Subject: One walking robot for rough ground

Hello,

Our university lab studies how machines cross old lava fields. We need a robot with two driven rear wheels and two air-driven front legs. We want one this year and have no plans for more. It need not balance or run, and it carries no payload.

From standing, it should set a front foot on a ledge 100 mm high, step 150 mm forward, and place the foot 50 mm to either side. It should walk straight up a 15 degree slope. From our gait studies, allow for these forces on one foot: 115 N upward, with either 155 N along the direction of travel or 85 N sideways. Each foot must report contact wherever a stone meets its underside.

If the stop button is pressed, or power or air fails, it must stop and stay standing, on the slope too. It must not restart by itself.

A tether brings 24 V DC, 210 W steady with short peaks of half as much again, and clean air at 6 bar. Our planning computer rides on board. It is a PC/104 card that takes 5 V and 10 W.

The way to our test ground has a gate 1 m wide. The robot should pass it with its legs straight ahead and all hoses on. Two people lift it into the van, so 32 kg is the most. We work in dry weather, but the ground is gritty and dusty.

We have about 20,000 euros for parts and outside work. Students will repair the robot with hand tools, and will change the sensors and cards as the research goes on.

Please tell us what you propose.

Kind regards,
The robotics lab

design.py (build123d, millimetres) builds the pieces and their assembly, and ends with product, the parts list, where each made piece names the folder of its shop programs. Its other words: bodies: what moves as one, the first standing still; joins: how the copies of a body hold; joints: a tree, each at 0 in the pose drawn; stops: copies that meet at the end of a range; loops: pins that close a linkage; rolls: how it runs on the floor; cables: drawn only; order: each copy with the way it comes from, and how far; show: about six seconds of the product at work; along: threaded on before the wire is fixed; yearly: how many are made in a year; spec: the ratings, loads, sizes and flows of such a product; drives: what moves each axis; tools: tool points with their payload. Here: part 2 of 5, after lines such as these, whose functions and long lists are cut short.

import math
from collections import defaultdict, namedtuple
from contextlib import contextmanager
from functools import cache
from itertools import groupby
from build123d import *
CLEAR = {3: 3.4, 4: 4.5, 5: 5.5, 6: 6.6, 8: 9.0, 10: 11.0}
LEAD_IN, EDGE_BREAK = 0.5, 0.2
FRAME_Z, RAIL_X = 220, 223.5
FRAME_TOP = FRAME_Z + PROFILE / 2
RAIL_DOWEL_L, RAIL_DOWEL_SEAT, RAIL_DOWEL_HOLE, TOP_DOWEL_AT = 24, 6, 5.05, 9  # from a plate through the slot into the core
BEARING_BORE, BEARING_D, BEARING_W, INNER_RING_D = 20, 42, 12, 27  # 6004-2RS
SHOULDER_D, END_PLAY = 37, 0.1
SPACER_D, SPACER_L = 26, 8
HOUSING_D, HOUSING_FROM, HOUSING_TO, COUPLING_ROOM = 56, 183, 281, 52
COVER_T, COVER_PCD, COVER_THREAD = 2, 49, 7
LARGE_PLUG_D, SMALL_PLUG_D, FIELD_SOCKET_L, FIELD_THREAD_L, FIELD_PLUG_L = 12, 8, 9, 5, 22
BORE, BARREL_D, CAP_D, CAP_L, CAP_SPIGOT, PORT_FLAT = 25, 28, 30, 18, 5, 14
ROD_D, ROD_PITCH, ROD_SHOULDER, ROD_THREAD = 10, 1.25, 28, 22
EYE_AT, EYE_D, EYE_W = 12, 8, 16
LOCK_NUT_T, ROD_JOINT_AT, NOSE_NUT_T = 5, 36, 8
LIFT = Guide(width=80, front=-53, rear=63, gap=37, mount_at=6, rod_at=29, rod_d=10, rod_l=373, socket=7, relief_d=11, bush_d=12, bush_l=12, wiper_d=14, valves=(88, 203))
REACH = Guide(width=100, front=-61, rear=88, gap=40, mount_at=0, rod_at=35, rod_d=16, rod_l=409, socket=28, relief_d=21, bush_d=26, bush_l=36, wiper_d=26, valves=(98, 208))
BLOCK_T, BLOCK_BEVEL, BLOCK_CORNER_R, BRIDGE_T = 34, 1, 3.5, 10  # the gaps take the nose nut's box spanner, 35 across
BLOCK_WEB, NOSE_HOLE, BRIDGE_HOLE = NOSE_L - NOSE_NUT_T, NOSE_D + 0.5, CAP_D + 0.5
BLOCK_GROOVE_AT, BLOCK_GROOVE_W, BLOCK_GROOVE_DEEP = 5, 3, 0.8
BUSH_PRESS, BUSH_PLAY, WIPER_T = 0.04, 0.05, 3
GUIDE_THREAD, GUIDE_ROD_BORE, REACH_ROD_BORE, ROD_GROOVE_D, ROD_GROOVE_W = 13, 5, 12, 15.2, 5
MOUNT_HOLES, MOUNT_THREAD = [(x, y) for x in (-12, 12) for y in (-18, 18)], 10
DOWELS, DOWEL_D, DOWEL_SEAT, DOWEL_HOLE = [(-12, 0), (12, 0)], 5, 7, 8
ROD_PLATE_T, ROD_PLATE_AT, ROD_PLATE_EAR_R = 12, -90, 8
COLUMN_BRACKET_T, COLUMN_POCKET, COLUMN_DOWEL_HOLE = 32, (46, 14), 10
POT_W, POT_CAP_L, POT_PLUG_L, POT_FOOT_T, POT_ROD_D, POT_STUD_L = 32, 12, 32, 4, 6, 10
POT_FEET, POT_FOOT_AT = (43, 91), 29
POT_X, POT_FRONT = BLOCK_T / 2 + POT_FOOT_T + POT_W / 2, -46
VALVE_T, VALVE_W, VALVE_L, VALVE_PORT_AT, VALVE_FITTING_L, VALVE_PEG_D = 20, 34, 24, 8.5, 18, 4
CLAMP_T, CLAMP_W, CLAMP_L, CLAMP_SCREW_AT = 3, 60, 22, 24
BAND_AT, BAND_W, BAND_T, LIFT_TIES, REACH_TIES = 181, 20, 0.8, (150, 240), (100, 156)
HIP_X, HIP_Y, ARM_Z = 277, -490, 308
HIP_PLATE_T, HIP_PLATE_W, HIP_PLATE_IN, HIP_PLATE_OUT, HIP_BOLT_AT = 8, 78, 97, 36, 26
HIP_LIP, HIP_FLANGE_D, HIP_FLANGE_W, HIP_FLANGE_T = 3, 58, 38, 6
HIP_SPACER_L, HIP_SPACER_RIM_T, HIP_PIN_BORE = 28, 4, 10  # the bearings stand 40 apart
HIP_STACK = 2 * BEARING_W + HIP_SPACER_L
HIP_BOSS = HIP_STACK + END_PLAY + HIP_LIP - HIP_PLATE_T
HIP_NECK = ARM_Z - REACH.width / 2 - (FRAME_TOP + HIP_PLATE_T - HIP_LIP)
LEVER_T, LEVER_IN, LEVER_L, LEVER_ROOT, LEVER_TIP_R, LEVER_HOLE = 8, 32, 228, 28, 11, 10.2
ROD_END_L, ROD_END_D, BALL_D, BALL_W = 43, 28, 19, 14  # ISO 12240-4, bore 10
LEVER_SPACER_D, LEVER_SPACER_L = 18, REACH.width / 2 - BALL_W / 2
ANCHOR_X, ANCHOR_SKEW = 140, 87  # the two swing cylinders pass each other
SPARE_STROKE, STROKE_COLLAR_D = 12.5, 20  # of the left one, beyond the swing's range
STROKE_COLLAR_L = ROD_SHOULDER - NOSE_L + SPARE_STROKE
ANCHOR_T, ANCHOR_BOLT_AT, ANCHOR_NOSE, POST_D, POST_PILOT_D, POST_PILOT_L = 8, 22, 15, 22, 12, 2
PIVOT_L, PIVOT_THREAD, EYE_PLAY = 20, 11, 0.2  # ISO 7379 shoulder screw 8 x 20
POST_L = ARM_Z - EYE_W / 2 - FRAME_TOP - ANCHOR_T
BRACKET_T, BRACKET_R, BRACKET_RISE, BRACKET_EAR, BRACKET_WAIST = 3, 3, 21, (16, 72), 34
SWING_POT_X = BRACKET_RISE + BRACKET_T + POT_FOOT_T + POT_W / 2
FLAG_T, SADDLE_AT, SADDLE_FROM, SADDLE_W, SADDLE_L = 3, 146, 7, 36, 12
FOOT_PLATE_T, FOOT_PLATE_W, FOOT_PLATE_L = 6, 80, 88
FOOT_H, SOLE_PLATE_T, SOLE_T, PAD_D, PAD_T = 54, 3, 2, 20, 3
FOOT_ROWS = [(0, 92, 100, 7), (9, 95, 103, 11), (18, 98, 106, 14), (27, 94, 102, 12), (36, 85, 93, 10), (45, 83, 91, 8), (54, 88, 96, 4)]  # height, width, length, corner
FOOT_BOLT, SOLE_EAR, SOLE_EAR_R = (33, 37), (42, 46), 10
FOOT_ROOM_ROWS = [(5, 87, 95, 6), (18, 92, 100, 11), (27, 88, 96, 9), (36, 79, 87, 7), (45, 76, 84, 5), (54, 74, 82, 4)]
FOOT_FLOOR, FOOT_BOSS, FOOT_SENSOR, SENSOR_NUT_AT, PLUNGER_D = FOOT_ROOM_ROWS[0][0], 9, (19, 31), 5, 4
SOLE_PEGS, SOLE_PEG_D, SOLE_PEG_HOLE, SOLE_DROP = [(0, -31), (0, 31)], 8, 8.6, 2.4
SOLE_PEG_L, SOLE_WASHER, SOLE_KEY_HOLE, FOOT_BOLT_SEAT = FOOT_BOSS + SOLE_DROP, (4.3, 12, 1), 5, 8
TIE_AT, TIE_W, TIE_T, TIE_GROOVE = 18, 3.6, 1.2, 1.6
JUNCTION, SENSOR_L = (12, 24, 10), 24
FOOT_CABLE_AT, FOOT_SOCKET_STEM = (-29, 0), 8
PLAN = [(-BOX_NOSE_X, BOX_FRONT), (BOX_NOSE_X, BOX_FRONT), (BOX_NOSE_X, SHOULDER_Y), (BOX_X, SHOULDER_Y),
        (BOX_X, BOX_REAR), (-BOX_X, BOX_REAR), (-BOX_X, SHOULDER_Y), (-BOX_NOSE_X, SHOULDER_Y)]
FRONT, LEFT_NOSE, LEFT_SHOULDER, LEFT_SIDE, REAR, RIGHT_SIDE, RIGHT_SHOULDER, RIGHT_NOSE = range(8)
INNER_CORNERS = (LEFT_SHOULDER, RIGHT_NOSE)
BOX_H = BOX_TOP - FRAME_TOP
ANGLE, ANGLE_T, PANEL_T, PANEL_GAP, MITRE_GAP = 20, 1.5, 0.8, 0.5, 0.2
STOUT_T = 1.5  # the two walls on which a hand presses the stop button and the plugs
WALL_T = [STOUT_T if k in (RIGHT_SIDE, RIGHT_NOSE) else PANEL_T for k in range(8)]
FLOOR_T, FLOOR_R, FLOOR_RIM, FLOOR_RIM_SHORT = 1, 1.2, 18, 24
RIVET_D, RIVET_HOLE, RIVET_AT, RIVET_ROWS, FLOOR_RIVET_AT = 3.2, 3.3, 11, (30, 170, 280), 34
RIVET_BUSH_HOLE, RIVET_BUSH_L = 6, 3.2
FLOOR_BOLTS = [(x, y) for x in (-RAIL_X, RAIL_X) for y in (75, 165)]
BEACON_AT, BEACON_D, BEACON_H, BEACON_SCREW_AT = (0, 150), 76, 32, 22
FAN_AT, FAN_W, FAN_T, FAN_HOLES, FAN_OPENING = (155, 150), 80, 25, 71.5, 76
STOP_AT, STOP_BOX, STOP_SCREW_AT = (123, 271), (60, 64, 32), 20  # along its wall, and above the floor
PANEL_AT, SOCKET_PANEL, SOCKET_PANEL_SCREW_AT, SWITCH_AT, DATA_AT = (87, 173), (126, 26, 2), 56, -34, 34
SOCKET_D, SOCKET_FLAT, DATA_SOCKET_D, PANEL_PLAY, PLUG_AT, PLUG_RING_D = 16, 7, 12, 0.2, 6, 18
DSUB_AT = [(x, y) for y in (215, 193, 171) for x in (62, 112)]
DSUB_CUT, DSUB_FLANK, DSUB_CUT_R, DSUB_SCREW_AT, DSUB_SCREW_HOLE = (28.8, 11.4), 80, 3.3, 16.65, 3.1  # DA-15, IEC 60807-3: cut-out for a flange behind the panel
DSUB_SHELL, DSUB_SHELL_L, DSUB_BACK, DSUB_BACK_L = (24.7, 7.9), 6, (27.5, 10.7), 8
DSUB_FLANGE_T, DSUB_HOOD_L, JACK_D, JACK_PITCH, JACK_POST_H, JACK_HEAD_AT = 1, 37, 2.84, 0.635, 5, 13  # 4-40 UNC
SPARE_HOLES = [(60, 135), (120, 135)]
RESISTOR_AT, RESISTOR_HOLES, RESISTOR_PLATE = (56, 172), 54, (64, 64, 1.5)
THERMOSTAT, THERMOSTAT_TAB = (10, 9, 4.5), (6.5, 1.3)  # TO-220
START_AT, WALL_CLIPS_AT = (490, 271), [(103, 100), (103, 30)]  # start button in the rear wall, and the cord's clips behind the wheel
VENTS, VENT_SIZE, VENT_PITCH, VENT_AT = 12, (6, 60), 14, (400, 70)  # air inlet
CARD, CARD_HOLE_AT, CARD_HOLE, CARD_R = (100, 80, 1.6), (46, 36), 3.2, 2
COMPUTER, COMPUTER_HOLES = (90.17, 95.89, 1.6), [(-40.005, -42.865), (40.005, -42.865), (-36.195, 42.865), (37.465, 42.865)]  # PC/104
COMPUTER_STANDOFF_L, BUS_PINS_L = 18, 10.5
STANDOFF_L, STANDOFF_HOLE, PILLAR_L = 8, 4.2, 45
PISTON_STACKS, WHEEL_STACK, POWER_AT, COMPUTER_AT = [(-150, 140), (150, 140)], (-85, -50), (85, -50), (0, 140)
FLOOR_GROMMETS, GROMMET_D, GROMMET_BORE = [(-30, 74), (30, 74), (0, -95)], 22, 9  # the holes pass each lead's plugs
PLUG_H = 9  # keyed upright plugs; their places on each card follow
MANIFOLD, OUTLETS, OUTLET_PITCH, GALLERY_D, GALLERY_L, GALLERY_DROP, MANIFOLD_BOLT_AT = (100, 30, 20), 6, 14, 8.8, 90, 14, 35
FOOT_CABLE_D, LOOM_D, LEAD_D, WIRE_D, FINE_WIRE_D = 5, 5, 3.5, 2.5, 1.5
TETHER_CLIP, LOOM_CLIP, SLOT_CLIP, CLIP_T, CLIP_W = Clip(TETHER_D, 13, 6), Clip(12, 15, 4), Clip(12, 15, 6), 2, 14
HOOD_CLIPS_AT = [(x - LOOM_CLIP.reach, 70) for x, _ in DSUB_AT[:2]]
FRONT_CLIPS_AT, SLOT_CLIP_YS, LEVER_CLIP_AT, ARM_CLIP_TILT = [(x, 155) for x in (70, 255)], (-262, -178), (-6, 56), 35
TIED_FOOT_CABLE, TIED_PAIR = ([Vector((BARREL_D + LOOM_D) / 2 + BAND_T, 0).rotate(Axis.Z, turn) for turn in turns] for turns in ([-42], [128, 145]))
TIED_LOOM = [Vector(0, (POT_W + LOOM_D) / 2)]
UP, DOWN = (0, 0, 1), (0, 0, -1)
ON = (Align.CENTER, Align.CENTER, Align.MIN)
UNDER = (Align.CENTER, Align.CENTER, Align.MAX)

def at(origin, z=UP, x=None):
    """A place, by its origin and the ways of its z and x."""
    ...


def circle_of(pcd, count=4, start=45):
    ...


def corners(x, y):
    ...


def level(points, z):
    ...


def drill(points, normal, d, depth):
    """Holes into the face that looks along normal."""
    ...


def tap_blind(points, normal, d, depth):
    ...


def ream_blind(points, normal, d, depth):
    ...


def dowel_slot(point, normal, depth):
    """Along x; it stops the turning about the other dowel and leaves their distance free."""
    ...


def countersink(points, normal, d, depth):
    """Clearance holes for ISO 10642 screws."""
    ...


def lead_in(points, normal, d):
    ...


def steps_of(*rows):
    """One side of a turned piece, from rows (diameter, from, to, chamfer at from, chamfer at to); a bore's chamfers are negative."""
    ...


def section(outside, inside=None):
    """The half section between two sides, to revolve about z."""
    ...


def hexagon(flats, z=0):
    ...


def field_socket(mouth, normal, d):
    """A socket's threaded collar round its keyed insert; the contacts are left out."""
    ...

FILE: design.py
@cache
def make_valve_clamp():
    """Two of these straps squeeze a valve on its potentiometer: 500 N a screw, which is 0.4 N m on its lock nut, bends them to 150 MPa."""
    with BuildPart() as part:
        with BuildSketch():
            RectangleRounded(CLAMP_W, CLAMP_L, 2)
        extrude(amount=CLAMP_T)
        with GridLocations(2 * CLAMP_SCREW_AT, 0, 2, 1):
            Hole(CLEAR[4] / 2)
        with GridLocations(2 * VALVE_PORT_AT, 0, 2, 1):
            Hole(VALVE_PEG_D / 2 + 0.1)  # locate the valve
    return part.part


@cache
def make_band_clip():
    """Screw band on a lift cylinder; the foot's cable passes beside its screw."""
    with BuildPart() as part:
        Cylinder(BARREL_D / 2 + BAND_T, BAND_W)
        with Locations((6, -16)):
            Box(7, 13, BAND_W - 6)
            with Locations((-4, -2)):
                Cylinder(3, 4, rotation=(0, 90, 0))
        Hole(BARREL_D / 2)
    return part.part


@cache
def make_barrel_tie():
    with BuildPart() as part:
        Cylinder(BARREL_D / 2 + TIE_T, TIE_W)
        with Locations((-BARREL_D / 2 - 2.5, 0)):
            Box(4.5, 6, 6)
        Hole(BARREL_D / 2)
    return part.part


def tie_round(core, leads):
    """A tie pulled tight round a section and the leads that lie on it, with its head on the -x side."""
    with BuildSketch() as held:
        add(core)
        if leads:
            with Locations(*leads):
                Circle(LOOM_D / 2)
            make_hull()
    with BuildPart() as part:
        with BuildSketch():
            offset(held.sketch, amount=TIE_T)
            add(held.sketch, mode=Mode.SUBTRACT)
        extrude(amount=TIE_W / 2, both=True)
        with Locations((core.bounding_box().min.X - 2.5, 0)):
            Box(4.5, 6, 6)
    return part.part


@cache
def make_column_tie():
    return tie_round(Circle(BARREL_D / 2), TIED_FOOT_CABLE)


@cache
def make_loom_tie():
    return tie_round(Circle(BARREL_D / 2), TIED_PAIR)


@cache
def make_potentiometer_tie():
    return tie_round(RectangleRounded(POT_W, POT_W, 2), [])


@cache
def make_reach_tie():
    return tie_round(RectangleRounded(POT_W, POT_W, 2), TIED_LOOM)


# ---------------------------------------------------------------- guide units

POT_SCREWS = [(s * POT_FOOT_AT, POT_FRONT + z) for z in POT_FEET for s in (-1, 1)]
GUIDE_OUTSIDE = steps_of((LIFT.rod_d, 0, LIFT.rod_l, LEAD_IN, 1))
ROD_GROOVE = (REACH.socket - ROD_GROOVE_W) / 2, (REACH.socket + ROD_GROOVE_W) / 2
REACH_ROD_OUTSIDE = steps_of((REACH.rod_d, 0, ROD_GROOVE[0], LEAD_IN), (ROD_GROOVE_D, *ROD_GROOVE), (REACH.rod_d, ROD_GROOVE[1], REACH.rod_l, 0, 1))
ROD_LOCKS = [(BLOCK_T / 2, s * REACH.rod_at, -REACH.socket / 2) for s in (-1, 1)]


def rods_of(guide):
    return [(0, -guide.rod_at), (0, guide.rod_at)]


def block_section(guide):
    """Seen along the rods: bevelled edges, and two grooves in each narrow face."""
    with BuildSketch(Plane.XY.offset(guide.front)) as sketch:
        Rectangle(BLOCK_T, guide.width)
        chamfer(sketch.vertices(), BLOCK_BEVEL)
        with GridLocations(2 * BLOCK_GROOVE_AT, guide.width, 2, 2):
            Rectangle(BLOCK_GROOVE_W, 2 * BLOCK_GROOVE_DEEP, mode=Mode.SUBTRACT)
    return sketch.sketch


def block_gaps(guide):
    """From and to along z, before and behind the web: open ones run out past the block's end, and a bridge closes the reach's rear one."""
    return [(guide.front - guide.gap / 2, -BLOCK_WEB), (0, guide.rear + (guide.gap / 2 if guide is LIFT else -BRIDGE_T))]


def on_narrow_face(guide, holes, s):
    return [(x, s * guide.width / 2, guide.mount_at + z) for x, z in holes]


def guide_block(guide):
    """H-shaped block with mounting holes in its narrow faces. The cylinder is turned with its ports inward, and its own nut clamps it to the web."""
    with BuildPart() as part:
        extrude(block_section(guide), amount=guide.rear - guide.front)
        with BuildSketch(Plane.YZ):
            for z0, z1 in block_gaps(guide):
                with Locations((0, (z0 + z1) / 2)):
                    RectangleRounded(guide.gap, z1 - z0, BLOCK_CORNER_R)
        extrude(amount=BLOCK_T, both=True, mode=Mode.SUBTRACT)
        drill([(0, 0, 0)], UP, NOSE_HOLE, BLOCK_WEB)
        drill([(0, 0, guide.rear)], UP, BRIDGE_HOLE, guide.rear / 2)
        drill(level(rods_of(guide), guide.rear), UP, guide.relief_d, guide.rear - guide.front)
        for z, normal in ((guide.rear, UP), (guide.front, DOWN)):
            mouths = level(rods_of(guide), z)
            drill(mouths, normal, guide.bush_d, WIPER_T + guide.bush_l)
            drill(mouths, normal, guide.wiper_d, WIPER_T)
            lead_in(mouths, normal, guide.wiper_d)
            if guide.bush_d < guide.wiper_d:
                lead_in([Vector(p) - WIPER_T * Vector(normal) for p in mouths], normal, guide.bush_d)
        for s in (-1, 1):
            tap_blind(on_narrow_face(guide, MOUNT_HOLES, s), (0, s, 0), 5, MOUNT_THREAD)
            ream_blind(on_narrow_face(guide, DOWELS, s), (0, s, 0), DOWEL_D, DOWEL_HOLE)
        drill([(BLOCK_T / 2, y, z) for y, z in POT_SCREWS], (1, 0, 0), 4, BLOCK_T / 2)
    return part.part


@cache
def make_guide_block():
    return guide_block(LIFT)


@cache
def make_reach_block():
    return guide_block(REACH)


@cache
def make_bush(guide):
    """Wrapped steel bush with a PTFE lining, whose bore has its size once it is pressed into an H7 seat; z = 0 is its outer end."""
    with BuildPart() as part:
        revolve(section(steps_of((guide.bush_d + BUSH_PRESS, -guide.bush_l, 0, 0.4)), steps_of((guide.rod_d + BUSH_PLAY, -guide.bush_l, 0))), Axis.Z)
    return part.part


@cache
def make_ball_bush(guide):
    """Self-aligning ball bushing, which follows its rod's slope to 0.5 degrees. It slips into an H7 seat and its wiper shuts it in; z = 0 is its outer end."""
    with BuildPart() as part:
        revolve(section(steps_of((guide.bush_d - 0.02, -guide.bush_l, 0, LEAD_IN, LEAD_IN)), steps_of((guide.rod_d + 0.03, -guide.bush_l, 0, -LEAD_IN, -LEAD_IN))), Axis.Z)
    return part.part


@cache
def make_wiper(guide):
    """z = 0 is the block's end."""
    with BuildPart() as part:
        revolve(section(steps_of((guide.wiper_d + BUSH_PRESS, -WIPER_T, 0, 0.4)), [(guide.rod_d / 2 + 0.6, -WIPER_T), (guide.rod_d / 2, 0)]), Axis.Z)
    return part.part


@cache
def make_guide_rod():
    with BuildPart() as part:
        revolve(section(GUIDE_OUTSIDE, steps_of((GUIDE_ROD_BORE, 0, LIFT.rod_l))), Axis.Z)
        drill([(0, 0, 0)], DOWN, 6, GUIDE_THREAD)
    return part.part


@cache
def make_reach_rod():
    """Hollow shaft. At full reach, with the lift out, 85 N sideways on the foot bend it to 235 MPa, and the column leans 2.9 degrees."""
    with BuildPart() as part:
        revolve(section(REACH_ROD_OUTSIDE, steps_of((REACH_ROD_BORE, 0, REACH.rod_l))), Axis.Z)
    return part.part


@cache
def plate_outline(guide):
    """The block's section, with an ear for the potentiometer's rod."""
    with BuildSketch() as sketch:
        RectangleRounded(BLOCK_T, guide.width, 4)
        with Locations((POT_X / 2, 0)):
            SlotCenterToCenter(POT_X, 2 * ROD_PLATE_EAR_R)
        fillet([v for v in sketch.vertices() if abs(v.X - BLOCK_T / 2) < 0.01 and abs(v.Y) < 10], 6)
    return sketch.sketch


@cache
def make_rod_plate():
    """Joins a lift's guide rods, piston rod and potentiometer rod; z = 0 faces the block. Each H7 socket takes 12 N m from a force along the ground."""
    rods = rods_of(LIFT)
    with BuildPart() as part:
        extrude(plate_outline(LIFT), amount=-ROD_PLATE_T)
        drill(level(rods, 0), UP, LIFT.rod_d, LIFT.socket)
        lead_in(level(rods, 0), UP, LIFT.rod_d)
        countersink(level(rods, -ROD_PLATE_T), DOWN, 6, ROD_PLATE_T)
        drill(level(MOUNT_HOLES, 0), UP, CLEAR[5], ROD_PLATE_T)
        drill([(0, 0, 0)], UP, 10, ROD_PLATE_T)
        drill([(POT_X, 0, 0)], UP, 5, ROD_PLATE_T)
    return part.part


@cache
def make_column_bracket():
    """Yoke of the reach; z = 0 faces the block. It stands the column off, so that a raised foot clears the frame, and each H7 socket takes 64 N m at 35 MPa."""
    with BuildPart() as part:
        extrude(plate_outline(REACH), amount=-COLUMN_BRACKET_T)
        with Locations((BLOCK_T / 2, 0, -ROD_PLATE_T)):
            Box(POT_X, REACH.width, COLUMN_BRACKET_T, align=(Align.MIN, Align.CENTER, Align.MAX), mode=Mode.SUBTRACT)
        with BuildSketch(Plane.XY.offset(-ROD_PLATE_T)):
            SlotOverall(*COLUMN_POCKET, rotation=90)
        extrude(amount=-COLUMN_BRACKET_T, mode=Mode.SUBTRACT)
        drill(level(rods_of(REACH), 0), UP, REACH.rod_d, REACH.socket)
        lead_in(level(rods_of(REACH), 0), UP, REACH.rod_d)
        drill(ROD_LOCKS, (1, 0, 0), 5, BLOCK_T / 2)
        drill(level(MOUNT_HOLES, 0), UP, CLEAR[5], COLUMN_BRACKET_T)
        ream_blind(dowels := level(DOWELS, -COLUMN_BRACKET_T), DOWN, DOWEL_D, COLUMN_DOWEL_HOLE)
        dowel_slot(dowels[1], DOWN, COLUMN_DOWEL_HOLE)
        drill([(0, 0, 0)], UP, 10, ROD_PLATE_T)
        drill([(POT_X, 0, 0)], UP, 5, ROD_PLATE_T)
    return part.part


@cache
def make_rod_coupling():
    """Floating coupling; z = 0 is its shoulder on the rod plate."""
    top = -ROD_PLATE_AT - ROD_JOINT_AT
    with BuildPart() as part:
        revolve(section(steps_of((10, -10, 0, 1), (16, 0, top, 0, LEAD_IN))), Axis.Z)
        extrude(hexagon(17), amount=8)
        drill([(0, 0, top)], UP, ROD_D, 18)
    return part.part


# ---------------------------------------------------------------- hip and swing

HIP_BOLTS, HIP_DOWELS = ([(RAIL_X - HIP_X, s * y) for s in (-1, 1)] for y in (HIP_BOLT_AT, TOP_DOWEL_AT))
HIP_PIN_OUTSIDE = steps_of((BEARING_BORE - 0.01, 0.5 - HIP_NECK - HIP_STACK, -HIP_NECK, LEAD_IN), (SPACER_D, -HIP_NECK, -HIP_FLANGE_T), (HIP_FLANGE_D, -HIP_FLANGE_T, 0))
HIP_PIN_THREAD, HIP_PIN_HOLLOW = 16, 36
OUTER_SPACER_OUTSIDE, OUTER_SPACER_INSIDE = steps_of((BEARING_D - 0.2, 0, HIP_SPACER_L, 0.3, 0.3)), steps_of((SHOULDER_D, 0, HIP_SPACER_L, -LEAD_IN, -LEAD_IN))
HIP_SPACER_RIM = (HIP_SPACER_L - HIP_SPACER_RIM_T) / 2, (HIP_SPACER_L + HIP_SPACER_RIM_T) / 2
HIP_SPACER_OUTSIDE = steps_of((SPACER_D, 0, HIP_SPACER_RIM[0]), (SHOULDER_D - 0.6, *HIP_SPACER_RIM), (SPACER_D, HIP_SPACER_RIM[1], HIP_SPACER_L))
HIP_SPACER_INSIDE = steps_of((BEARING_BORE + 0.2, 0, HIP_SPACER_L, -0.8, -0.8))
STROKE_COLLAR_OUTSIDE = steps_of((STROKE_COLLAR_D, 0, STROKE_COLLAR_L, LEAD_IN, LEAD_IN))
STROKE_COLLAR_INSIDE = steps_of((ROD_D - 0.05, 0, STROKE_COLLAR_L, -LEAD_IN, -LEAD_IN))
LEVER_SPACER_OUTSIDE = [(6.5, 0), (6.5, 2), (LEVER_SPACER_D / 2, 7), (LEVER_SPACER_D / 2, LEVER_SPACER_L)]
LEVER_SPACER_INSIDE = steps_of((LEVER_HOLE, 0, LEVER_SPACER_L))
ANCHOR_BOLTS, ANCHOR_DOWELS = ([(RAIL_X - ANCHOR_X, s * y) for s in (-1, 1)] for y in (ANCHOR_BOLT_AT, TOP_DOWEL_AT))
POST_OUTSIDE = steps_of((POST_PILOT_D - 0.05, -POST_PILOT_L + 0.3, 0, 0.3), (POST_D, 0, POST_L, 0, LEAD_IN))
POST_THREAD, PIVOT_SEAT = 16.5, PIVOT_L - EYE_W - EYE_PLAY
BRACKET_L = POT_FEET[-1] + 8


@cache
def make_hip_bracket():
    """Plate on the frame's front corner; both bearings go into its boss from below. The leg's 116 N m at most put 2.9 kN on each, whose static rating is 5 kN."""
    with BuildPart() as part:
        with BuildSketch():
            with Locations(((HIP_PLATE_OUT - HIP_PLATE_IN) / 2, 0)):
                RectangleRounded(HIP_PLATE_IN + HIP_PLATE_OUT, HIP_PLATE_W, 4)
        extrude(amount=HIP_PLATE_T)
        Cylinder(HOUSING_D / 2, HIP_BOSS, align=UNDER)
        drill([(0, 0, -HIP_BOSS)], DOWN, BEARING_D, HIP_STACK + END_PLAY)
        lead_in([(0, 0, -HIP_BOSS)], DOWN, BEARING_D)
        Hole(SHOULDER_D / 2)
        tap_blind(level(circle_of(COVER_PCD, start=0), -HIP_BOSS), DOWN, 3, COVER_THREAD)
        drill(level(HIP_BOLTS, HIP_PLATE_T), UP, CLEAR[6], HIP_PLATE_T)
        drill(level(HIP_DOWELS, HIP_PLATE_T), UP, DOWEL_D, HIP_PLATE_T)
    return part.part


@cache
def make_outer_spacer():
    """Keeps the hip bearings' outer rings apart."""
    with BuildPart() as part:
        revolve(section(OUTER_SPACER_OUTSIDE, OUTER_SPACER_INSIDE), Axis.Z)
    return part.part


@cache
def make_hip_spacer():
    """Between the inner rings. Its rim centres it in the outer spacer, so that the pin finds its lead-in."""
    with BuildPart() as part:
        revolve(section(HIP_SPACER_OUTSIDE, HIP_SPACER_INSIDE), Axis.Z)
    return part.part


@cache
def make_hip_pin():
    """z = 0 is the face under the reach block."""
    with BuildPart() as part:
        revolve(section(HIP_PIN_OUTSIDE), Axis.Z)
        with GridLocations(HIP_FLANGE_W + 20, 0, 2, 1):
            Box(20, HIP_FLANGE_D, HIP_FLANGE_T, align=UNDER, mode=Mode.SUBTRACT)
        countersink(level(MOUNT_HOLES, -HIP_FLANGE_T), DOWN, 5, HIP_FLANGE_T)
        tap_blind([(0, 0, HIP_PIN_OUTSIDE[0][1])], DOWN, 8, HIP_PIN_THREAD)
        drill([(0, 0, 0)], UP, HIP_PIN_BORE, HIP_PIN_HOLLOW)
    return part.part


@cache
def make_swing_lever():
    """Lies on the reach block and is turned over for the other leg."""
    half = BLOCK_T / 2 + 1
    with BuildPart() as part:
        with BuildSketch() as sketch:
            Polygon((-half, -LEVER_ROOT), (half, -LEVER_ROOT), (half, LEVER_ROOT), (LEVER_TIP_R - LEVER_IN, LEVER_L + LEVER_TIP_R),
                    (-LEVER_TIP_R - LEVER_IN, LEVER_L + LEVER_TIP_R), (-half, LEVER_ROOT), align=None)
            fillet(sketch.vertices().group_by(Axis.Y)[-1], LEVER_TIP_R - 2)
            fillet(sketch.vertices().group_by(Axis.Y)[0], 4)
        extrude(amount=LEVER_T)
        drill(level(MOUNT_HOLES, LEVER_T), UP, CLEAR[5], LEVER_T)
        drill(dowels := level(DOWELS, LEVER_T), UP, DOWEL_D, LEVER_T)
        dowel_slot(dowels[1], UP, LEVER_T)
        drill([(-LEVER_IN, LEVER_L, LEVER_T)], UP, LEVER_HOLE, LEVER_T)
        drill(level([LEVER_CLIP_AT], LEVER_T), UP, LOOM_CLIP.screw, LEVER_T)
    return part.part


@cache
def make_lever_spacer():
    with BuildPart() as part:
        revolve(section(LEVER_SPACER_OUTSIDE, LEVER_SPACER_INSIDE), Axis.Z)
    return part.part


@cache
def make_stroke_collar():
    """Tight on the left swing rod against its nut; it meets the cylinder's nose at the end of the swing's range."""
    with BuildPart() as part:
        revolve(section(STROKE_COLLAR_OUTSIDE, STROKE_COLLAR_INSIDE), Axis.Z)
    return part.part


@cache
def make_rod_end():
    """The origin is the ball's centre; the shank points along z and the pin lies along x."""
    with BuildPart() as part:
        Cylinder(ROD_END_D / 2, 10.5, rotation=(0, 90, 0))
        revolve(section([(5, 10), (7.5, 18), (7.5, ROD_END_L - 6), (9.5, ROD_END_L - 6), (9.5, ROD_END_L)]), Axis.Z)
        Sphere(BALL_D / 2 + 0.03, mode=Mode.SUBTRACT)
        drill([(0, 0, ROD_END_L)], UP, ROD_D, 20)
    return part.part


@cache
def make_rod_end_ball():
    with BuildPart() as part:
        Sphere(BALL_D / 2)
        Box(BALL_D + 1, BALL_D + 1, BALL_W, mode=Mode.INTERSECT)
        Hole(5)
    return part.part


@cache
def make_anchor_plate():
    """Carries a swing cylinder's post inboard of the rail."""
    reach, wide = ANCHOR_BOLTS[0][0] + 12, ANCHOR_BOLT_AT + 10
    with BuildPart() as part:
        with BuildSketch() as sketch:
            Polygon((-ANCHOR_NOSE, -ANCHOR_NOSE), (reach - 30, -wide), (reach, -wide), (reach, wide), (reach - 30, wide), (-ANCHOR_NOSE, ANCHOR_NOSE), align=None)
            fillet(sketch.vertices(), 6)
        extrude(amount=ANCHOR_T)
        drill([(0, 0, ANCHOR_T)], UP, POST_PILOT_D, POST_PILOT_L)
        countersink([(0, 0, 0)], DOWN, 8, ANCHOR_T)
        drill(level(ANCHOR_BOLTS, ANCHOR_T), UP, CLEAR[6], ANCHOR_T)
        drill(level(ANCHOR_DOWELS, ANCHOR_T), UP, DOWEL_D, ANCHOR_T)
    return part.part


@cache
def make_anchor_post():
    """Its M8 screw keeps it shut on the plate to 43 N m, three times the cylinder's moment."""
    with BuildPart() as part:
        revolve(section(POST_OUTSIDE), Axis.Z)
        tap_blind([(0, 0, POST_OUTSIDE[0][1])], DOWN, 8, POST_THREAD)
        tap_blind([(0, 0, POST_L)], UP, 6, PIVOT_SEAT + PIVOT_THREAD + 2)
        drill([(0, 0, POST_L)], UP, EYE_D, PIVOT_SEAT)
    return part.part


@cache
def make_pivot_screw():
    """z = 0 is the underside of its head."""
    with BuildPart() as part:
        revolve(section(steps_of((6, -PIVOT_L - PIVOT_THREAD, -PIVOT_L, LEAD_IN), (EYE_D - 0.04, -PIVOT_L, 0), (13, 0, 5.5, 0, LEAD_IN))), Axis.Z)
        extrude(hexagon(4, 5.5), amount=-3.3, mode=Mode.SUBTRACT)
    return part.part


@cache
def make_potentiometer_bracket():
    """Bent shelf on a swing cylinder's nose. The shelf's underside is z = 0, and the cap's face x = 0."""
    with BuildPart() as part:
        with BuildSketch(Plane.XZ) as side:
            Polygon((-BRACKET_T, BRACKET_T), (-BRACKET_T, -BRACKET_RISE - BRACKET_WAIST / 2), (0, -BRACKET_RISE - BRACKET_WAIST / 2), (0, 0), (BRACKET_L, 0),
                    (BRACKET_L, BRACKET_T), align=None)
            fillet(side.vertices().sort_by_distance((0, 0, 0))[0], BRACKET_R)
            fillet(side.vertices().sort_by_distance((-BRACKET_T, BRACKET_T, 0))[0], BRACKET_R + BRACKET_T)
        extrude(amount=BRACKET_WAIST / 2, both=True)
        with BuildSketch():
            with Locations(*[(x, 0) for x in POT_FEET]):
                RectangleRounded(*BRACKET_EAR, 3)
        extrude(amount=BRACKET_T)
        drill([(0, 0, -BRACKET_RISE)], (1, 0, 0), NOSE_HOLE, BRACKET_T)
        drill([(x, s * POT_FOOT_AT, BRACKET_T) for x in POT_FEET for s in (-1, 1)], UP, CLEAR[4], BRACKET_T)
    return part.part


@cache
def saddle_outline():
    """What a tie round a swing cylinder and its potentiometer encloses."""
    flank = [(0, BARREL_D / 2), (SWING_POT_X - POT_W / 2, POT_W / 2), (SWING_POT_X + POT_W / 2, POT_W / 2)]
    with BuildSketch() as sketch:
        Polygon(*([(x, -y) for x, y in flank] + flank[::-1]), align=None)
        fillet(sketch.vertices().group_by(Axis.X)[-1], 2)
        Circle(BARREL_D / 2)
    return sketch.sketch


@cache
def make_saddle_tie():
    with BuildPart() as part:
        with BuildSketch():
            offset(saddle_outline(), amount=TIE_T)
            add(saddle_outline(), mode=Mode.SUBTRACT)
        extrude(amount=TIE_W / 2, both=True)
        with Locations((-BARREL_D / 2 - 2.5, 0)):
            Box(4.5, 6, 6)
    return part.part


@cache
def make_saddle():
    """Props the far end of a swing potentiometer on the barrel; the tie lies in its waist."""
    with BuildPart() as part:
        with Locations((SADDLE_FROM, 0)):
            Box(SWING_POT_X - POT_W / 2 - SADDLE_FROM, SADDLE_W, SADDLE_L, align=(Align.MIN, Align.CENTER, Align.CENTER))
        with BuildSketch():
            Rectangle(2 * SWING_POT_X, 2 * SADDLE_W)
            add(saddle_outline(), mode=Mode.SUBTRACT)
        extrude(amount=TIE_W / 2 + 0.5, both=True, mode=Mode.SUBTRACT)
        Hole(BARREL_D / 2)
    return part.part


@cache
def make_rod_flag():
    """Clamped on a swing cylinder's rod; the potentiometer's rod screws through it into a lock nut."""
    with BuildPart() as part:
        with BuildSketch():
            with Locations((SWING_POT_X / 2, 0)):
                SlotCenterToCenter(SWING_POT_X, 20)
        extrude(amount=FLAG_T)
        drill([(0, 0, FLAG_T)], UP, 10.5, FLAG_T)
        drill([(SWING_POT_X, 0, FLAG_T)], UP, 5, FLAG_T)
    return part.part


# ---------------------------------------------------------------- feet


@cache
def make_foot_plate():
    with BuildPart() as part:
        with BuildSketch():
            RectangleRounded(FOOT_PLATE_W, FOOT_PLATE_L, 3)
        extrude(amount=FOOT_PLATE_T)
        drill(level(MOUNT_HOLES, FOOT_PLATE_T), UP, 5, FOOT_PLATE_T)
        drill(level(corners(*FOOT_BOLT), FOOT_PLATE_T), UP, CLEAR[5], FOOT_PLATE_T)
        drill([(*FOOT_CABLE_AT, FOOT_PLATE_T)], UP, SMALL_PLUG_D, FOOT_PLATE_T)
    return part.part


@cache
def make_foot_body():
    """Waisted shell with four contact sensors in its floor, guides for the sole's pegs, and grooves above and below in which the ties lie sunk."""
    with BuildPart() as part:
        for rows, mode in ((FOOT_ROWS, Mode.ADD), (FOOT_ROOM_ROWS, Mode.SUBTRACT)):
            for z, width, length, radius in rows:
                with BuildSketch(Plane.XY.offset(z)):
                    RectangleRounded(width, length, radius)
            loft(mode=mode)
        with Locations(*corners(*FOOT_BOLT)):
            Cylinder(7, FOOT_H, align=ON)
        with Locations(*corners(*FOOT_SENSOR), *SOLE_PEGS):
            Cylinder(9, FOOT_BOSS, align=ON)
        drill(level(corners(*FOOT_BOLT), 0), DOWN, CLEAR[5], FOOT_H)
        drill(level(corners(*FOOT_SENSOR), 0), DOWN, 8.4, FOOT_BOSS)
        drill(level(SOLE_PEGS, 0), DOWN, SOLE_PEG_HOLE, FOOT_BOSS)
        for places, flats, depth in ((FOOT_SENSOR, 13.4, SENSOR_NUT_AT), (FOOT_BOLT, 8.4, FOOT_BOLT_SEAT)):  # nuts and bolt heads lie captive
            with BuildSketch():
                with Locations(*corners(*places)):
                    RegularPolygon(flats / 2, 6, major_radius=False)
            extrude(amount=depth, mode=Mode.SUBTRACT)
        with Locations(*[(0, k * TIE_AT, z) for k in (-1, 1) for z in (0, FOOT_H)]):
            Box(100, TIE_W + 1, 2 * TIE_GROOVE, mode=Mode.SUBTRACT)
    return part.part

@cache
def make_sole_plate():
    """Floats on the four plungers, so that a stone anywhere under the sole works one of them. z = 0 is its top.

    Its pegs take the foot's pull. A washer is bolted onto each, and the raised foot's sole hangs on these: the pegs' length sets its drop.
    """
    with BuildPart() as part:
        with BuildSketch():
            RectangleRounded(*FOOT_ROWS[0][1:])
        extrude(amount=-SOLE_PLATE_T)
        with Locations(*SOLE_PEGS):
            Cylinder(SOLE_PEG_D / 2, SOLE_PEG_L, align=ON)
        chamfer(part.edges().group_by(Axis.Z)[-1], 0.3)
        countersink(level(SOLE_PEGS, -SOLE_PLATE_T), DOWN, 4, SOLE_PLATE_T + SOLE_PEG_L)
    return part.part


@cache
def make_sole():
    with BuildPart() as part:
        with BuildSketch():
            Rectangle(*FOOT_ROWS[0][1:3])
            with Locations(*corners(*SOLE_EAR)):
                Circle(SOLE_EAR_R)
            with Locations(*SOLE_PEGS):
                Circle(SOLE_KEY_HOLE / 2, mode=Mode.SUBTRACT)
        extrude(amount=SOLE_T)
    return part.part


@cache
def make_foot_pad():
    with BuildPart() as part:
        Cone(PAD_D / 2 - 1.6, PAD_D / 2, PAD_T, align=UNDER)
    return part.part


@cache
def make_foot_sensor():
    """z = 0 is the foot body's underside."""
    with BuildPart() as part:
        revolve(section(steps_of((8, 1, FOOT_BOSS, LEAD_IN), (9, FOOT_BOSS, SENSOR_L))), Axis.Z)
        extrude(hexagon(10, FOOT_BOSS), amount=4)
        drill([(0, 0, 0)], DOWN, PLUNGER_D + 0.1, FOOT_BOSS + 1)
    return part.part


@cache
def make_plunger():
    """Drawn pressed in. Its spring pushes it out 2.5 with 2 N, and it switches half way."""
    with BuildPart() as part:
        revolve(section(steps_of((PLUNGER_D, 0, FOOT_BOSS, LEAD_IN))), Axis.Z)
    return part.part


@cache
def make_sensor_junction():
    with BuildPart() as part:
        Box(*JUNCTION, align=ON)
    return part.part


@cache
def make_foot_socket():
    """z = 0 is the foot plate's top."""
    with BuildPart() as part:
        Cylinder(SMALL_PLUG_D / 2, FOOT_SOCKET_STEM, align=UNDER)
        extrude(hexagon(10), amount=2.5)
        field_socket((0, 0, FIELD_SOCKET_L), UP, SMALL_PLUG_D)
    return part.part


@cache
def make_cable_tie():
    """Pulled tight round the foot body alone, above the sole and clear of it. z = 0 is the body's underside."""
    bulge, widest = FOOT_ROWS[2][1] / 2 + 0.2, FOOT_ROWS[2][0]
    flank = [(FOOT_ROWS[0][1] / 2 + 0.4, TIE_GROOVE), (bulge, widest - 3), (bulge, widest + 7), (FOOT_ROWS[-1][1] / 2, FOOT_H - TIE_GROOVE)]
    loop = flank + [(-x, z) for x, z in flank[::-1]]
    with BuildPart() as part:
        with BuildSketch(Plane.XZ):
            Polygon(*loop, align=None)
            offset(amount=TIE_T)
            Polygon(*loop, align=None, mode=Mode.SUBTRACT)
        extrude(amount=TIE_W / 2, both=True)
        with Locations((-flank[0][0] - 3.8, 0, 4)):
            Box(4.5, 6, 6)
    return part.part


# ---------------------------------------------------------------- box


def side_of(k):
    """A side of the box: its length, and its place with x along it, y up from the frame and z outward."""
    start, way = Vector(*PLAN[k], FRAME_TOP), Vector(PLAN[(k + 1) % 8]) - Vector(PLAN[k])
    return way.length, at(start, way.cross(Vector(UP)), way)


def plan_inset(by):
    """The plan's corners, so far inside the angles' outer faces: one size, or one for each side."""
    inward = [side_of(k)[1].z_axis.direction * -(by[k] if isinstance(by, list) else by) for k in range(8)]
    return [(x + inward[k].X + inward[k - 1].X, y + inward[k].Y + inward[k - 1].Y) for k, (x, y) in enumerate(PLAN)]


def ends_of(k, outer, inner):
    """Two places along a side: so far from an outer corner, or from an inner one."""
    return (inner if k in INNER_CORNERS else outer), side_of(k)[0] - (inner if k + 1 in INNER_CORNERS else outer)


def spread(first, last, most=170):
    count = math.ceil((last - first) / most)
    return [first + (last - first) * i / count for i in range(count + 1)]


def corner_rivets(k):
    return [(x, y) for x in ends_of(k, RIVET_AT, RIVET_AT - ANGLE_T) for y in RIVET_ROWS]


def floor_rivets(k):
    return [(x, RIVET_AT) for x in spread(*ends_of(k, FLOOR_RIVET_AT, FLOOR_RIVET_AT), 270)]


def lid_rivets(k):
    return spread(*ends_of(k, ANGLE + 6, ANGLE - 4))


def lid_screws(k):
    length = side_of(k)[0]
    return [length / 4, 3 * length / 4] if k == REAR else [length / 2] if k % 2 else []


def wall(k):
    with BuildSketch() as sketch:
        x0, x1 = ends_of(k, ANGLE_T + PANEL_T + PANEL_GAP, PANEL_GAP - ANGLE_T)
        with Locations((x0, 0)):
            Rectangle(x1 - x0, BOX_H - ANGLE_T - PANEL_T, align=Align.MIN)
        with Locations(*corner_rivets(k), *floor_rivets(k)):
            Circle(RIVET_HOLE / 2, mode=Mode.SUBTRACT)
        for x in lid_screws(k):
            with Locations((x, BOX_H - RIVET_AT)):
                Circle(RIVET_BUSH_HOLE / 2, mode=Mode.SUBTRACT)
    return sketch.sketch


def plain_wall(k):
    with BuildPart() as part:
        extrude(wall(k), amount=PANEL_T)
    return part.part


@cache
def make_front_wall():
    """Carries two clips of the looms that cross to the left."""
    with BuildPart() as part:
        extrude(wall(FRONT), amount=PANEL_T)
        with Locations(*FRONT_CLIPS_AT):
            Hole(CLEAR[4] / 2)
    return part.part


@cache
def make_nose_wall():
    return plain_wall(LEFT_NOSE)


@cache
def make_shoulder_wall():
    return plain_wall(LEFT_SHOULDER)


@cache
def make_resistor_wall():
    """The right shoulder's wall, which cools the braking resistor."""
    with BuildPart() as part:
        extrude(wall(RIGHT_SHOULDER), amount=PANEL_T)
        with Locations(RESISTOR_AT):
            with GridLocations(RESISTOR_HOLES, RESISTOR_HOLES, 2, 2):
                Hole(CLEAR[3] / 2)
    return part.part


@cache
def make_left_wall():
    return plain_wall(LEFT_SIDE)


def rear_wall_flat():
    with BuildSketch() as sketch:
        add(wall(REAR))
        with Locations(VENT_AT):
            with GridLocations(VENT_PITCH, 0, VENTS, 1):
                SlotOverall(VENT_SIZE[1], VENT_SIZE[0], rotation=90, mode=Mode.SUBTRACT)
        with Locations(START_AT):
            Circle((SOCKET_D + PANEL_PLAY) / 2, mode=Mode.SUBTRACT)
    return sketch.sketch


@cache
def make_rear_wall():
    """The hand meets its rim and its vents, whose edges are broken on both sides."""
    with BuildPart() as part:
        extrude(rear_wall_flat(), amount=PANEL_T)
        chamfer([edge for face in part.faces().filter_by(Plane.XY) for edge in face.edges() if not edge.is_closed], EDGE_BREAK)
    return part.part


@cache
def make_right_wall():
    """Carries the stop button, the socket panel and the cord's clips."""
    with BuildPart() as part:
        extrude(wall(RIGHT_SIDE), amount=STOUT_T)
        with Locations(STOP_AT):
            Hole(7)
            with GridLocations(0, 2 * STOP_SCREW_AT, 1, 2):
                Hole(CLEAR[4] / 2)
        with Locations(PANEL_AT):
            Box(2 * SOCKET_PANEL_SCREW_AT - 16, SOCKET_PANEL[1] - 3, 4 * STOUT_T, mode=Mode.SUBTRACT)
            with GridLocations(2 * SOCKET_PANEL_SCREW_AT, 0, 2, 1):
                Hole(CLEAR[3] / 2)
        with Locations(*WALL_CLIPS_AT):
            Hole(CLEAR[6] / 2)
    return part.part


def d_shape(width, height, radius):
    """A D-sub's outline, by its overall size."""
    corner = radius * (1 / math.tan(math.radians(DSUB_FLANK / 2)) - 1)
    with BuildSketch() as sketch:
        Trapezoid(width + 2 * corner, height, DSUB_FLANK)
        fillet(sketch.vertices(), radius)
    return sketch.sketch


@cache
def make_connector_wall():
    """The right wall of the nose, with one DA-15 socket for each cylinder, and a clip under each three."""
    with BuildPart() as part:
        extrude(wall(RIGHT_NOSE), amount=STOUT_T)
        with BuildSketch():
            with Locations(*DSUB_AT):
                add(d_shape(*DSUB_CUT, DSUB_CUT_R))
                with GridLocations(2 * DSUB_SCREW_AT, 0, 2, 1):
                    Circle(DSUB_SCREW_HOLE / 2)
        extrude(amount=STOUT_T, mode=Mode.SUBTRACT)
        with Locations(*SPARE_HOLES, *HOOD_CLIPS_AT):
            Hole(CLEAR[4] / 2)
    return part.part


@cache
def make_lid():
    with BuildPart() as part:
        with BuildSketch():
            Polygon(*plan_inset(ANGLE_T + 0.2), align=None)
        extrude(amount=PANEL_T)
        with Locations(*[tuple((side_of(k)[1] * Pos(x, 0, -RIVET_AT)).position)[:2] for k in range(8) for x in lid_rivets(k)]):
            Hole(RIVET_HOLE / 2)
        with Locations(BEACON_AT):
            Hole(6)
            with GridLocations(2 * BEACON_SCREW_AT, 0, 2, 1):
                Hole(CLEAR[4] / 2)
        with Locations(FAN_AT):
            Hole(FAN_OPENING / 2)
            with GridLocations(FAN_HOLES, FAN_HOLES, 2, 2):
                Hole(CLEAR[4] / 2)
    return part.part


FLOOR_EDGE = [ANGLE_T + t + FLOOR_T + FLOOR_R for t in WALL_T]
STANDOFFS = [(x + dx, y + dy) for x, y in (*PISTON_STACKS, WHEEL_STACK, POWER_AT) for dx, dy in corners(*CARD_HOLE_AT)]
COMPUTER_STANDOFFS = [(COMPUTER_AT[0] + dx, COMPUTER_AT[1] + dy) for dx, dy in COMPUTER_HOLES]


@cache
def floor_base():
    with BuildSketch() as sketch:
        Polygon(*plan_inset(FLOOR_EDGE), align=None)
        for points, d in ((FLOOR_BOLTS, CLEAR[6]), (STANDOFFS + COMPUTER_STANDOFFS, STANDOFF_HOLE), (FLOOR_GROMMETS, GROMMET_D)):
            with Locations(*points):
                Circle(d / 2, mode=Mode.SUBTRACT)
    return sketch.sketch


@cache
def make_floor():
    """A tray with a rim bent up inside each wall."""
    with BuildPart() as part:
        extrude(floor_base(), amount=FLOOR_T)
        for k in range(8):
            side = Plane(Pos(0, 0, -FRAME_TOP) * side_of(k)[1])
            x0, x1 = ends_of(k, FLOOR_RIM_SHORT, FLOOR_RIM_SHORT)
            outer = FLOOR_R + FLOOR_T
            with BuildSketch(Plane(side.from_local_coords((x0, outer, -FLOOR_EDGE[k])), x_dir=side.z_dir, z_dir=-side.x_dir)):
                Circle(outer)
                Circle(FLOOR_R, mode=Mode.SUBTRACT)
                Rectangle(outer, outer, align=(Align.MIN, Align.MAX), mode=Mode.INTERSECT)
                with Locations((FLOOR_R, 0)):
                    Rectangle(FLOOR_T, FLOOR_RIM - outer, align=Align.MIN)
            extrude(amount=x0 - x1)
            drill([side.from_local_coords((x, y, -ANGLE_T - WALL_T[k])) for x, y in floor_rivets(k)], side.z_dir, RIVET_HOLE, FLOOR_T)
    return part.part


def angle_section(x):
    with BuildSketch(Plane.YZ.offset(x)) as sketch:
        Rectangle(ANGLE, ANGLE_T, align=Align.MIN)
        Rectangle(ANGLE_T, ANGLE, align=Align.MIN)
    return sketch.sketch


@cache
def make_grommet():
    """Slit, so that it goes round leads whose plugs have passed the floor's hole; z = 0 is the floor's top."""
    with BuildPart() as part:
        revolve(section(steps_of((GROMMET_D + 1.2, -FLOOR_T - 2, -FLOOR_T, 1), (GROMMET_D, -FLOOR_T, 0), (GROMMET_D + 3, 0, 2, 0, 1)), steps_of((GROMMET_BORE, -FLOOR_T - 2, 2))), Axis.Z)
        Box(GROMMET_D, 0.2, 10, align=(Align.MIN, Align.CENTER, Align.CENTER), mode=Mode.SUBTRACT)
    return part.part


@cache
def make_corner_angle():
    with BuildPart() as part:
        extrude(angle_section(0), amount=BOX_H - ANGLE)
        drill([(x, RIVET_AT, 0) for x in RIVET_ROWS], DOWN, RIVET_HOLE, ANGLE_T)
        drill([(x, 0, RIVET_AT) for x in RIVET_ROWS], (0, -1, 0), RIVET_HOLE, ANGLE_T)
    return part.part


def mitres(k):
    """How the two ends of a lid angle move along x, for each mm inward."""
    return (-1 if k + 1 in INNER_CORNERS else 1), (1 if k in INNER_CORNERS else -1)


def lid_angle(k):
    """Mitred rim of the lid: x runs against its side, y inward and z down."""
    length, (start, end) = side_of(k)[0], mitres(k)
    with BuildPart() as part:
        extrude(angle_section(-ANGLE), amount=length + 2 * ANGLE)
        with BuildSketch():
            Polygon((MITRE_GAP, 0), (length - MITRE_GAP, 0), (length - MITRE_GAP + end * ANGLE, ANGLE), (MITRE_GAP + start * ANGLE, ANGLE), align=None)
        extrude(amount=ANGLE, mode=Mode.INTERSECT)
        drill([(length - x, RIVET_AT, 0) for x in lid_rivets(k)], DOWN, RIVET_HOLE, ANGLE_T)
        for x in lid_screws(k):
            drill([(length - x, 0, RIVET_AT)], (0, -1, 0), CLEAR[3], ANGLE_T)
    return part.part


@cache
def make_front_lid_angle():
    return lid_angle(FRONT)


@cache
def make_left_nose_lid_angle():
    return lid_angle(LEFT_NOSE)


@cache
def make_left_shoulder_lid_angle():
    return lid_angle(LEFT_SHOULDER)


@cache
def make_side_lid_angle():
    return lid_angle(LEFT_SIDE)


@cache
def make_rear_lid_angle():
    return lid_angle(REAR)


@cache
def make_right_shoulder_lid_angle():
    return lid_angle(RIGHT_SHOULDER)


@cache
def make_right_nose_lid_angle():
    return lid_angle(RIGHT_NOSE)


@cache
def make_socket_panel():
    """A flat in the power socket's hole keeps the plug's angle."""
    with BuildPart() as part:
        with BuildSketch():
            RectangleRounded(*SOCKET_PANEL[:2], 3)
            for places, d in (([0], SOCKET_D), ([SWITCH_AT], 12), ([DATA_AT], DATA_SOCKET_D), ([-SOCKET_PANEL_SCREW_AT, SOCKET_PANEL_SCREW_AT], CLEAR[3] - PANEL_PLAY)):
                with Locations(*[(x, 0) for x in places]):
                    Circle((d + PANEL_PLAY) / 2, mode=Mode.SUBTRACT)
            with Locations((SOCKET_FLAT + PANEL_PLAY / 2, 0)):
                Rectangle(2, SOCKET_D, align=(Align.MIN, Align.CENTER))
        extrude(amount=SOCKET_PANEL[2])
    return part.part


@cache
def make_panel_socket():
    """Power inlet on an M16 x 1 neck with a flat, threaded in front for the plug's ring; z = 0 is the panel's face."""
    with BuildPart() as part:
        revolve(section(steps_of((13, -16, -9), (SOCKET_D, -9, 0, LEAD_IN), (19, 0, 1), (PLUG_RING_D, 1, PLUG_AT, 0, LEAD_IN))), Axis.Z)
        with Locations((SOCKET_FLAT, 0)):
            Box(2, SOCKET_D, 9, align=(Align.MIN, Align.CENTER, Align.MAX), mode=Mode.SUBTRACT)
        drill([(0, 0, PLUG_AT)], UP, 12, 10)
    return part.part


@cache
def make_data_socket():
    """M12 socket, A-coded, which the power plug can't enter; z = 0 is the panel's face."""
    with BuildPart() as part:
        revolve(section(steps_of((10, -16, -9), (DATA_SOCKET_D, -9, 0, LEAD_IN), (15, 0, PLUG_AT, 0, LEAD_IN))), Axis.Z)
        drill([(0, 0, PLUG_AT)], UP, 11, 5)
        Cylinder(4, PLUG_AT, align=ON)
    return part.part


@cache
def make_power_plug():
    """Right-angle plug; the cable leaves along -y."""
    with BuildPart() as part:
        revolve(section(steps_of((12, -9, 0), (PLUG_RING_D - 1, 0, 0.8), (14, 0.8, 2.2), (18, 2.2, 16, 0, 2))), Axis.Z)
        with Locations(at((0, 0, 8), (0, -1, 0))):
            Cone(5.6, 5, 30, align=ON)
    return part.part


@cache
def make_plug_ring():
    with BuildPart() as part:
        revolve(section(steps_of((PLUG_RING_D + 4, -4.5, 2, LEAD_IN, LEAD_IN)), steps_of((PLUG_RING_D, -4.5, 0.8), (14.4, 0.8, 2))), Axis.Z)
    return part.part


@cache
def make_start_button():
    """On an M16 x 1 neck; z = 0 is the wall's face."""
    with BuildPart() as part:
        revolve(section(steps_of((14, -26, -8), (SOCKET_D, -8, 0, LEAD_IN), (19, 0, 2, 0, LEAD_IN), (12, 2, 4, 0, LEAD_IN))), Axis.Z)
    return part.part


@cache
def make_braking_resistor():
    """Thick film on a flat plate; z = 0 lies on the wall."""
    with BuildPart() as part:
        Box(*RESISTOR_PLATE, align=ON)
        Box(40, 40, 4, align=ON)
        with GridLocations(RESISTOR_HOLES, RESISTOR_HOLES, 2, 2):
            Hole(CLEAR[3] / 2)
    return part.part


@cache
def make_thermostat():
    """Its tab lies under one of the braking resistor's nuts, about the origin, and its body along the plate's edge."""
    (width, length, height), (tab, thick) = THERMOSTAT, THERMOSTAT_TAB
    with BuildPart() as part:
        Box(width, tab, thick, align=ON)
        with Locations((0, -tab / 2 - (length + 1) / 2)):
            Box(width, length + 1, thick, align=ON)
            with Locations((0, -0.5)):
                Box(width, length, height, align=ON)
        Hole(CLEAR[3] / 2)
    return part.part


@cache
def make_main_switch():
    """Toggle on an M12 x 0.75 neck; z = 0 is the panel's back."""
    with BuildPart() as part:
        Box(24, 15, 20, align=UNDER)
        Cylinder(6, 9, align=ON)
        with Locations(Pos(0, 0, 7) * Rot(0, 12, 0)):
            Cone(1.6, 2.6, 15, align=ON)
    return part.part


@cache
def make_stop_box():
    with BuildPart() as part:
        with BuildSketch():
            RectangleRounded(*STOP_BOX[:2], 5)
        extrude(amount=STOP_BOX[2])
        fillet(part.faces().sort_by(Axis.Z)[-1].edges(), 2)
        drill([(0, -STOP_SCREW_AT, 0), (0, STOP_SCREW_AT, 0)], DOWN, 4, 9)
        drill([(0, 0, STOP_BOX[2])], UP, 22, 12)
        with BuildSketch(Plane.XY.offset(8)):  # the lid's seam
            RectangleRounded(*STOP_BOX[:2], 5)
            RectangleRounded(STOP_BOX[0] - 1, STOP_BOX[1] - 1, 4.5, mode=Mode.SUBTRACT)
        extrude(amount=0.8, mode=Mode.SUBTRACT)
        drill(level(corners(STOP_BOX[0] / 2 - 7, STOP_BOX[1] / 2 - 7), STOP_BOX[2]), UP, 7, 3)  # wells of the lid's screws
    return part.part


@cache
def make_stop_collar():
    with BuildPart() as part:
        revolve(section(steps_of((22, -12, 0), (30, 0, 9, 0, 1))), Axis.Z)
    return part.part


@cache
def make_stop_button():
    with BuildPart() as part:
        revolve(section(steps_of((24, 0, 3), (40, 3, 16))), Axis.Z)
        fillet(part.edges().sort_by(Axis.Z)[-1], 6)
    return part.part


@cache
def make_beacon_base():
    with BuildPart() as part:
        Cylinder(BEACON_D / 2 - 3, 10, align=ON)
        with Locations((0, 0, 10)):
            Cylinder(9, 14, align=ON)
        drill([(-BEACON_SCREW_AT, 0, 0), (BEACON_SCREW_AT, 0, 0)], DOWN, 4, 9)
    return part.part


@cache
def make_beacon_lens():
    with BuildPart() as part:
        with BuildSketch(Plane.XZ):
            with BuildLine():
                crown = TangentArc((0, BEACON_H + 2), (BEACON_D / 2 - 1, BEACON_H - 3), tangent=(1, 0))
                Polyline(crown @ 1, (BEACON_D / 2, 0), (BEACON_D / 2 - 3, 0), (BEACON_D / 2 - 3, BEACON_H - 5), (0, BEACON_H - 1), crown @ 0)
            make_face()
        revolve(axis=Axis.Z)
    return part.part


@cache
def make_fan():
    with BuildPart() as part:
        with BuildSketch():
            RectangleRounded(FAN_W, FAN_W, 4)
            Circle(FAN_OPENING / 2, mode=Mode.SUBTRACT)
            Circle(15)
        extrude(amount=-FAN_T)
        with Locations((0, 0, 1 - FAN_T)):
            with PolarLocations(26, 4):
                Box(26, 3, 2)
        with Locations((0, 0, -11)):
            with PolarLocations(25, 7):
                Box(22, 20, 1.2, rotation=(40, 0, 0))
        drill(level(corners(FAN_HOLES / 2, FAN_HOLES / 2), 0), UP, CLEAR[4], FAN_T)
    return part.part


@cache
def make_fan_guard():
    """Wire rings on two crossed bars; z = 0 is the lid."""
    with BuildPart() as part:
        with BuildSketch():
            with PolarLocations(0, 2, 45, 180):
                SlotCenterToCenter(FAN_HOLES * math.sqrt(2), 2)
            with GridLocations(FAN_HOLES, FAN_HOLES, 2, 2):
                Circle(4.5)
                Circle(CLEAR[4] / 2, mode=Mode.SUBTRACT)
        extrude(amount=1.6)
        with Locations((0, 0, 2.1)):
            for radius in range(8, 41, 6):
                Torus(radius, 0.8)
    return part.part


JACK_SCREWS = [(-DSUB_SCREW_AT, 0), (DSUB_SCREW_AT, 0)]


@cache
def make_dsub_socket():
    """It goes in from inside the box, with its leads on; z = 0 is its flange's face."""
    with BuildPart() as part:
        with BuildSketch():
            RectangleRounded(39, 12.5, 1)
            with Locations(*JACK_SCREWS):
                Circle(DSUB_SCREW_HOLE / 2, mode=Mode.SUBTRACT)
        extrude(amount=-DSUB_FLANGE_T)
        extrude(d_shape(*DSUB_BACK, 3), amount=-DSUB_FLANGE_T - DSUB_BACK_L, dir=UP)
        extrude(d_shape(*DSUB_SHELL, 2.4), amount=DSUB_SHELL_L, dir=UP)
    return part.part


@cache
def make_jack_post():
    """Its stud holds the socket to the wall, and its hexagon takes a plug's jack screw; z = 0 lies on the wall."""
    with BuildPart() as part:
        extrude(hexagon(4.75), amount=JACK_POST_H)
        Cylinder(JACK_D / 2, 6, align=UNDER)
        drill([(0, 0, JACK_POST_H)], UP, JACK_D, JACK_POST_H - 0.5)
    return part.part


@cache
def make_dsub_plug():
    """Metal hood; z = 0 meets the jack posts."""
    with BuildPart() as part:
        with BuildSketch(Plane.XZ):
            Polygon((-20, 0), (20, 0), (20, 14), (8, 32), (8, DSUB_HOOD_L), (-8, DSUB_HOOD_L), (-8, 32), (-20, 14), align=None)
        extrude(amount=7.5, both=True)
        chamfer(part.edges().filter_by(lambda e: abs(e.center().Y) > 7), 1)
        with BuildSketch():
            add(d_shape(DSUB_SHELL[0] + 1.4, DSUB_SHELL[1] + 1.4, 3.1))
            add(d_shape(DSUB_SHELL[0] + 0.4, DSUB_SHELL[1] + 0.4, 2.6), mode=Mode.SUBTRACT)
        extrude(amount=-DSUB_SHELL_L)
        drill(level(JACK_SCREWS, DSUB_HOOD_L), UP, 7.4, DSUB_HOOD_L - JACK_HEAD_AT)
        drill(level(JACK_SCREWS, 0), DOWN, DSUB_SCREW_HOLE, JACK_HEAD_AT)
    return part.part


@cache
def make_jack_screw():
    """z = 0 is the underside of its knurled head."""
    with BuildPart() as part:
        revolve(section(steps_of((JACK_D, -JACK_HEAD_AT - 3.5, 0, 0.3), (6, 0, 16, 0, LEAD_IN))), Axis.Z)
    return part.part


def card():
    """A bare board, 100 x 80."""
    with BuildPart() as part:
        with BuildSketch():
            RectangleRounded(*CARD[:2], CARD_R)
        extrude(amount=CARD[2])
        with Locations(*corners(*CARD_HOLE_AT)):
            Hole(CARD_HOLE / 2)
    return part.part


@cache
def make_piston_card():
    """Fuse, microcontroller and four valve drivers for one cylinder."""
    return card()


@cache
def make_wheel_card():
    """Motion processor, watchdog, gate driver, H-bridge, current limits and brake switch for one wheel."""
    return card()


@cache
def make_power_card():
    """Fuses, two stop relays with their start circuit and watchdog, braking chopper and 5 V converter."""
    return card()


@cache
def make_computer():
    with BuildPart() as part:
        Box(*COMPUTER, align=ON)
        with Locations((0, 5, COMPUTER[2])):
            Box(44, 44, 6, align=ON)
            with GridLocations(6, 0, 8, 1):
                Box(2, 44, 20, align=ON)
            with Locations((0, -44, 0)):
                Box(66, 10, PLUG_H, align=ON)
            with Locations((-38, -3, 0), (38, -3, 0)):
                Box(8, 50, PLUG_H, align=ON)
        with Locations((0, -36.5)):
            Box(81, 5, BUS_PINS_L, align=UNDER)  # the stack-through bus's pins
        with Locations(*COMPUTER_HOLES):
            Hole(CARD_HOLE / 2)
    return part.part


@cache
def make_pillar():
    with BuildPart() as part:
        extrude(hexagon(5.5), amount=PILLAR_L)
        Cylinder(1.5, 6, align=UNDER)
        drill([(0, 0, PILLAR_L)], UP, 3, 8)
    return part.part


# ---------------------------------------------------------------- air supply

OUTLET_AT = [(OUTLET_PITCH * (k - (OUTLETS - 1) / 2), -GALLERY_DROP) for k in range(OUTLETS)]
MANIFOLD_MIDDLE = -GALLERY_DROP / 2 - 1
MANIFOLD_PORT_THREAD = 8
